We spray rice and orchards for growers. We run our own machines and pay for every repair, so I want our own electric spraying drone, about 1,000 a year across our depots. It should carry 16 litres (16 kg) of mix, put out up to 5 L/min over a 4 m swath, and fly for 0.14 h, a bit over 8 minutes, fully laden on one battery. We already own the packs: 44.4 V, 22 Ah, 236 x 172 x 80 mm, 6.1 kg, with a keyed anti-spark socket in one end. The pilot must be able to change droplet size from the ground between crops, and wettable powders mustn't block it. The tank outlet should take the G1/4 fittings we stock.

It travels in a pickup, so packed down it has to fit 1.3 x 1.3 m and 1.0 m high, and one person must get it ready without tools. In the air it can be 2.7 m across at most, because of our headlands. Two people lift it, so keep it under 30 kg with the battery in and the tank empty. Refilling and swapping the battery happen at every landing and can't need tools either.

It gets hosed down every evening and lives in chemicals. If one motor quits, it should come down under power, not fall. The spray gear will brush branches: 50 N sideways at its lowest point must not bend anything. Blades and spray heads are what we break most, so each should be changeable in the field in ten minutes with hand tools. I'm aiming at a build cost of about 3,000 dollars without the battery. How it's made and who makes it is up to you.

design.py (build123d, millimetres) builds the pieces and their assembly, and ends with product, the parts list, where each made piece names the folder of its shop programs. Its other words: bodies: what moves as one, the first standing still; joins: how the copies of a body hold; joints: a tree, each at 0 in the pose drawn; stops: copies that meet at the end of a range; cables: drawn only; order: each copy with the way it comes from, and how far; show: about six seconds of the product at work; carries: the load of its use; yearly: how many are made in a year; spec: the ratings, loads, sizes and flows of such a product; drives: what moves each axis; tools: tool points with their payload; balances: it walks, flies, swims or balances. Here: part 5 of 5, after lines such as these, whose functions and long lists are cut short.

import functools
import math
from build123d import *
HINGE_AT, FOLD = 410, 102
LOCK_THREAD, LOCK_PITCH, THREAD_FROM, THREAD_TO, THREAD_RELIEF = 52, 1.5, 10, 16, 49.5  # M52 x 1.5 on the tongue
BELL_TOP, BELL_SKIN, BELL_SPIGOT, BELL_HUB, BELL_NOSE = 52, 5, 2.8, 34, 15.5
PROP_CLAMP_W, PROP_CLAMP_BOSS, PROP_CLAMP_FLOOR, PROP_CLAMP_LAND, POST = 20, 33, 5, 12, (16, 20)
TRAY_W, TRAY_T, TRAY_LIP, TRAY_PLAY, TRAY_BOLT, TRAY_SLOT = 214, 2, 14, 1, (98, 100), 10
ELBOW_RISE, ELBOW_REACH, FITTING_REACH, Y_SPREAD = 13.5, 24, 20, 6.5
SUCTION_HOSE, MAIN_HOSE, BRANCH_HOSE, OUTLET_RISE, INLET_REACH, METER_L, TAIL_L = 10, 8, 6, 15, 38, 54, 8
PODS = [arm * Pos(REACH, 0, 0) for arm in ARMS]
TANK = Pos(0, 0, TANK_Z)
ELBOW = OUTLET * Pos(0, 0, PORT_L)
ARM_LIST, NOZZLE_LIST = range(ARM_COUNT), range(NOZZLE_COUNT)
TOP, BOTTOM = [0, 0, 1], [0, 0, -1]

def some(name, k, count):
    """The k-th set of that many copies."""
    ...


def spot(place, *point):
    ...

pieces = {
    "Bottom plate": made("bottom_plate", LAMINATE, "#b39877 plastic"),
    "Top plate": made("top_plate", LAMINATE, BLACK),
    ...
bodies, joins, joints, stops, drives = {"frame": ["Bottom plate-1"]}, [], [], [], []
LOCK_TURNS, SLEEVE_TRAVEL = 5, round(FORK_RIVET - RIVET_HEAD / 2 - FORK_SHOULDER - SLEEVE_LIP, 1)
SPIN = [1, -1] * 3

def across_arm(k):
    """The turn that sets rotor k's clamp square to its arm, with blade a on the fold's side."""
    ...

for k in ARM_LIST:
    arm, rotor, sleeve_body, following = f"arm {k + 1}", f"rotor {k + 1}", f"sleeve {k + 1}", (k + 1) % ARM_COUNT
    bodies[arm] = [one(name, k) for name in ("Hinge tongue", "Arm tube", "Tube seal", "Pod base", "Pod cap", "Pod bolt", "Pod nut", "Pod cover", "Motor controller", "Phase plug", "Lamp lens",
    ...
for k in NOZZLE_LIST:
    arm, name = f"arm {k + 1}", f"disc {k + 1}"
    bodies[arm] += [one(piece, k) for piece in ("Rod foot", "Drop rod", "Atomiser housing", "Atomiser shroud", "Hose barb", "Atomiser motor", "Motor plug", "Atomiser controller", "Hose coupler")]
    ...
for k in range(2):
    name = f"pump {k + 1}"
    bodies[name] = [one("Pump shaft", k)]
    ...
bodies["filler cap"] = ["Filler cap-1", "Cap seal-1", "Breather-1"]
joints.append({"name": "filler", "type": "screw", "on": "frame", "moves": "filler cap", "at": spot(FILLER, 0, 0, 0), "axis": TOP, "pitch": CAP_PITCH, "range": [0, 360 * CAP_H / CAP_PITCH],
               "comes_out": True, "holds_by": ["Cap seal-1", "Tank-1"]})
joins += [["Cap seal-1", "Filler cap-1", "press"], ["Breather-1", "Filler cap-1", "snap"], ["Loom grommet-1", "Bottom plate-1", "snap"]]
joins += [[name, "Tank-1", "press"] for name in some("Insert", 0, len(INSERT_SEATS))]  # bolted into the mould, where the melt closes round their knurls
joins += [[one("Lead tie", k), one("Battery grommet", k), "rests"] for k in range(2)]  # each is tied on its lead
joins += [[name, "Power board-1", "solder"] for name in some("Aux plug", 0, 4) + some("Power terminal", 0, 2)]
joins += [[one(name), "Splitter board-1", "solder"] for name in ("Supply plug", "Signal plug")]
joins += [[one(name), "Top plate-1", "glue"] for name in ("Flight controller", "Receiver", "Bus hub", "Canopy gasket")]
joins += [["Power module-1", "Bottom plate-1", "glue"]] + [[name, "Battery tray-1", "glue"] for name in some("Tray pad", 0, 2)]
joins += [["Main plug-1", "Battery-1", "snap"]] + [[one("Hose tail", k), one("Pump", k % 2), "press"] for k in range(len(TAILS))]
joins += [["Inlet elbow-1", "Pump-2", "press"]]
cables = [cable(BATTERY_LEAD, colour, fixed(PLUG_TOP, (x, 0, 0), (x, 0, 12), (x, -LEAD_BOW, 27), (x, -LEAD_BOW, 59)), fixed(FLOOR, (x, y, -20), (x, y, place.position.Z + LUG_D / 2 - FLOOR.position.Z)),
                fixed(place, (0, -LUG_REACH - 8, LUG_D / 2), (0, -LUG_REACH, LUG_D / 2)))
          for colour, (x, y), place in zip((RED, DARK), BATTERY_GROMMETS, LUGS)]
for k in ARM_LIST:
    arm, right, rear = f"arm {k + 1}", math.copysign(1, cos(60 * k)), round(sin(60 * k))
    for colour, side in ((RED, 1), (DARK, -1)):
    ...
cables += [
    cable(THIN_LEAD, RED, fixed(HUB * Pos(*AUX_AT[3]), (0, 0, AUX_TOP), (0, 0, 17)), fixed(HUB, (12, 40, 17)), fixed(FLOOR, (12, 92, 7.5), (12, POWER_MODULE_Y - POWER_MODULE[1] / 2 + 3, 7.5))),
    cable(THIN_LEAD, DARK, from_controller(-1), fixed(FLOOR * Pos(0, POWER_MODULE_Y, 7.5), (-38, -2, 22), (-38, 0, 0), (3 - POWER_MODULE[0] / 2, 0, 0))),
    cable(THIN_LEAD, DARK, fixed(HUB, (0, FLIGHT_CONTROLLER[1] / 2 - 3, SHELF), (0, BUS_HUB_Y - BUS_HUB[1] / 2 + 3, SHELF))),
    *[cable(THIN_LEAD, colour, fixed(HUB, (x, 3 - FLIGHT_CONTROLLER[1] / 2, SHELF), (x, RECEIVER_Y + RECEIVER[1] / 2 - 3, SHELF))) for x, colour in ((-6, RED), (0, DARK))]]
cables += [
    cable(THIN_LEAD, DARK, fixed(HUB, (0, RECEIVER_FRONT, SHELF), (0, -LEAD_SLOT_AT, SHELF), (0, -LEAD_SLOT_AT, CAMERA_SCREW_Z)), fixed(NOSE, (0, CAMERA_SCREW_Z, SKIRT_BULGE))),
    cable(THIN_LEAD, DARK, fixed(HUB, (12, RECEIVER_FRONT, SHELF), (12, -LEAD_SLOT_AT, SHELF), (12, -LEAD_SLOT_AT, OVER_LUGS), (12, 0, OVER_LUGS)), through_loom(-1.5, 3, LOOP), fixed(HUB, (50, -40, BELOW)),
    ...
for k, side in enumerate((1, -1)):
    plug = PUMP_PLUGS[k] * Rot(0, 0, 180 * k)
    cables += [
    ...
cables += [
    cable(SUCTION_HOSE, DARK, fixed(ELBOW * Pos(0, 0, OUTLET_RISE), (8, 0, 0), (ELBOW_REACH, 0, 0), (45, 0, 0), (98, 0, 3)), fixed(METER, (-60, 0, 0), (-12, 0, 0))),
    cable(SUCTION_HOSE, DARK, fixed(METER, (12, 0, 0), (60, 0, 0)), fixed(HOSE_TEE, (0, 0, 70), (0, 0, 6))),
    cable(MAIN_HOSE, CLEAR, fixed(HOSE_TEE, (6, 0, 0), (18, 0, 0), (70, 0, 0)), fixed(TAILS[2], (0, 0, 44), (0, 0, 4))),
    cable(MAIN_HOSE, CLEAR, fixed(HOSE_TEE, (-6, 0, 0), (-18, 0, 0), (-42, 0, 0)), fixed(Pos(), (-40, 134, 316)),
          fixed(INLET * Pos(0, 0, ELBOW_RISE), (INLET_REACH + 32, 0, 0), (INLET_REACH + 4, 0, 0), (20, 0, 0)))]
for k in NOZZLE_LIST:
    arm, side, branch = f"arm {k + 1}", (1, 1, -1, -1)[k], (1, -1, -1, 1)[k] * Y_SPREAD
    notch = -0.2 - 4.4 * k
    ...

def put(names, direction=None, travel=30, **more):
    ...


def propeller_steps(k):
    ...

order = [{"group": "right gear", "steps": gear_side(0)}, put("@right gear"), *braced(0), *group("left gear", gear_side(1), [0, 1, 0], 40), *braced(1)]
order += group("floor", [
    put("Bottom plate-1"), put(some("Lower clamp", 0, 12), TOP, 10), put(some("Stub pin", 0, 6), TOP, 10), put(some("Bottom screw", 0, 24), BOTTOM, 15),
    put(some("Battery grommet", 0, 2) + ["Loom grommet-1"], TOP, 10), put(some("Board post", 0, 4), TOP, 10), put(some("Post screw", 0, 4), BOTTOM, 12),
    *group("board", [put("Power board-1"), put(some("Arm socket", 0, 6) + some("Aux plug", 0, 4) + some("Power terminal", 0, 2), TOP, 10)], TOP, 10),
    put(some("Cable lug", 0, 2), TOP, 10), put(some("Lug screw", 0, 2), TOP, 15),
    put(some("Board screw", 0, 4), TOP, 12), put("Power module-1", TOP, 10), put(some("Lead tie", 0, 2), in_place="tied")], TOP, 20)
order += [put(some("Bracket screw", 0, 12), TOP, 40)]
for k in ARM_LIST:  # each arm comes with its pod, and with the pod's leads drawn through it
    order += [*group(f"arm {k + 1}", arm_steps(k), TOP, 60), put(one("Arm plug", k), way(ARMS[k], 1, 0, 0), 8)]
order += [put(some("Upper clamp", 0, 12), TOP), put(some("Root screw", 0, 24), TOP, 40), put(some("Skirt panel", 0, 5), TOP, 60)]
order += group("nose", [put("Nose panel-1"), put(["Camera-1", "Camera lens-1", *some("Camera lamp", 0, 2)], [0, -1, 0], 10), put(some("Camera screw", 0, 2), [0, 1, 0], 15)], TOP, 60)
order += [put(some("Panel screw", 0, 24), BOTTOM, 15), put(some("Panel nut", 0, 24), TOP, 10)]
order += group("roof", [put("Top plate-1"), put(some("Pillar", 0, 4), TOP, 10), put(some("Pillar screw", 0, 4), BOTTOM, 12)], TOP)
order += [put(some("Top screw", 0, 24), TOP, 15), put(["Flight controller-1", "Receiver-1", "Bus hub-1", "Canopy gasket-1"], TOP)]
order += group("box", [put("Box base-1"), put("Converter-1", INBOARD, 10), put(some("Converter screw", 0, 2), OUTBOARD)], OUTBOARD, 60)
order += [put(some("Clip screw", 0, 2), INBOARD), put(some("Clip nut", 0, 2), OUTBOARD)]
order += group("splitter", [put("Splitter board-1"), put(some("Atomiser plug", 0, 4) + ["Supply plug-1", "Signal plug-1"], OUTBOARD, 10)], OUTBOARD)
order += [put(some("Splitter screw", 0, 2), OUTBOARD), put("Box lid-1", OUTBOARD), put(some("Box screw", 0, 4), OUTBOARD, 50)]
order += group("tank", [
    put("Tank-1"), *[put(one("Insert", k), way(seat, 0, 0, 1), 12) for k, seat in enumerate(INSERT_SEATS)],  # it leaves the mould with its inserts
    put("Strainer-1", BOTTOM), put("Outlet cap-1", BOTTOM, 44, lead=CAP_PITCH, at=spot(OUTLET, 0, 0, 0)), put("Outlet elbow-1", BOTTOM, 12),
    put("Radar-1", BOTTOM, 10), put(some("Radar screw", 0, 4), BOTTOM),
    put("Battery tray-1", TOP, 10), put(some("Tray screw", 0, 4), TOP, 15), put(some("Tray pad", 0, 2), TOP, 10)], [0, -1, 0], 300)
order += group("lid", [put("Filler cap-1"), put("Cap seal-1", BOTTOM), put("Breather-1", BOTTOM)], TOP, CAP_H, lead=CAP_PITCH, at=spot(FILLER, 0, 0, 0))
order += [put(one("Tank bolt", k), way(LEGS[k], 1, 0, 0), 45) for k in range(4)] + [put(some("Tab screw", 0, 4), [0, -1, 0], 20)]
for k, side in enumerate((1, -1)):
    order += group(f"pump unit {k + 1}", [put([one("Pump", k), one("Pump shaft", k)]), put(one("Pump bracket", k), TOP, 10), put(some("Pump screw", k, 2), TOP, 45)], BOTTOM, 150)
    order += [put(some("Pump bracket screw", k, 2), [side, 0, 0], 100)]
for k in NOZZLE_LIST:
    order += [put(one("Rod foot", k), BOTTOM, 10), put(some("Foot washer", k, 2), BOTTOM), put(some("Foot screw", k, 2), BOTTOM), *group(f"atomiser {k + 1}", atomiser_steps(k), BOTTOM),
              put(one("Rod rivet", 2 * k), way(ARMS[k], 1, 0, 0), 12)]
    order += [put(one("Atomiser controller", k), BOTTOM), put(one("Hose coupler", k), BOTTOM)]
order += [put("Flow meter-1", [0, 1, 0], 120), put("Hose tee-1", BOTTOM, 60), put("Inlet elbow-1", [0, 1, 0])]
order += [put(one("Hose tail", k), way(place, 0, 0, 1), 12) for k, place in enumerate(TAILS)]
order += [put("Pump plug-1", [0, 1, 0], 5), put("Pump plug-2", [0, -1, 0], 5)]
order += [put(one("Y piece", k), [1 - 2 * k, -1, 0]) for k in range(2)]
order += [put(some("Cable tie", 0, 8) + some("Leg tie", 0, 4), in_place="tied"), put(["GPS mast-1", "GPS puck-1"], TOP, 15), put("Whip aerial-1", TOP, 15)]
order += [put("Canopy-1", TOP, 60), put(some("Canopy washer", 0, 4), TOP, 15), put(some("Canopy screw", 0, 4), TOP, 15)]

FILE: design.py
order += [put("Battery-1", path=[[0, 0, TRAY_LIP], [0, 300, 0]]), put(some("Battery strap", 0, 2), in_place="tied"), put("Main plug-1", [0, -1, 0], 22)]
for k in ARM_LIST:
    order += propeller_steps(k)


def running(turns):
    """Rotors, pumps and discs after that many turns of the rotors."""
    return {**{f"rotor {k + 1}": 360 * turns * SPIN[k] for k in ARM_LIST}, **{f"disc {k + 1}": -720 * turns for k in NOZZLE_LIST}, "pump 1": 360 * turns, "pump 2": 360 * turns}


PARKED = {**running(8), **{f"rotor {k + 1}": 360 * 8 * SPIN[k] + across_arm(k) for k in ARM_LIST}}
UNSCREWED = {f"lock {k + 1}.{move}": value for k in ARM_LIST for move, value in (("turn", 360 * LOCK_TURNS), ("slide", LOCK_PITCH * LOCK_TURNS))}
RELEASED = {name: value for k in ARM_LIST for name, value in ((f"blade {k + 1}a", 90), (f"blade {k + 1}b", -90), (f"lock {k + 1}.slide", SLEEVE_TRAVEL))}

product = {
    "name": "Six-rotor crop sprayer, 16 litres",
    "yearly": 1000,
    "pieces": pieces, "bodies": bodies, "joins": joins, "joints": joints, "stops": stops, "drives": drives, "cables": cables, "order": order,
    "balances": True,
    "tools": [{"on": "Tank-1", "at": spot(TANK, 0, -15, 110), "payload_kg": 16}],
    "carries": [{"on": ["Tank-1"], "newtons": 160}],
    "show": [{"move": running(7), "seconds": 3.5, "steady": True}, {"move": PARKED, "seconds": 0.8}, {"move": UNSCREWED, "seconds": 0.6}, {"move": RELEASED, "seconds": 0.6},
             {"move": {f"fold {k + 1}": FOLD - 4 for k in ARM_LIST}, "seconds": 1.5}],
    "spec": {"grams": 22700,
             "volts": 44.4, "watts": 5500, "run_hours": 0.14, "mates": [["Outlet cap-1", "G1/4"]],
             "loads": [{"on": "Blade clamp-1", "newtons": 150, "way": TOP, "at": spot(PODS[0], 0, 0, BELL_TOP + PROP_CLAMP_FLOOR)},  # a rotor's peak thrust, in a gust
                       {"in": "Tank-1", "bar": 0.03}],  # the tank is vented, and bears only the head of its liquid
             "flows": [{"of": "water", "bar": 0.03, "in": spot(TANK, 0, 0, 100), "out": spot(ELBOW, ELBOW_REACH - 3, 0, OUTLET_RISE), "bore": 8}]},
}
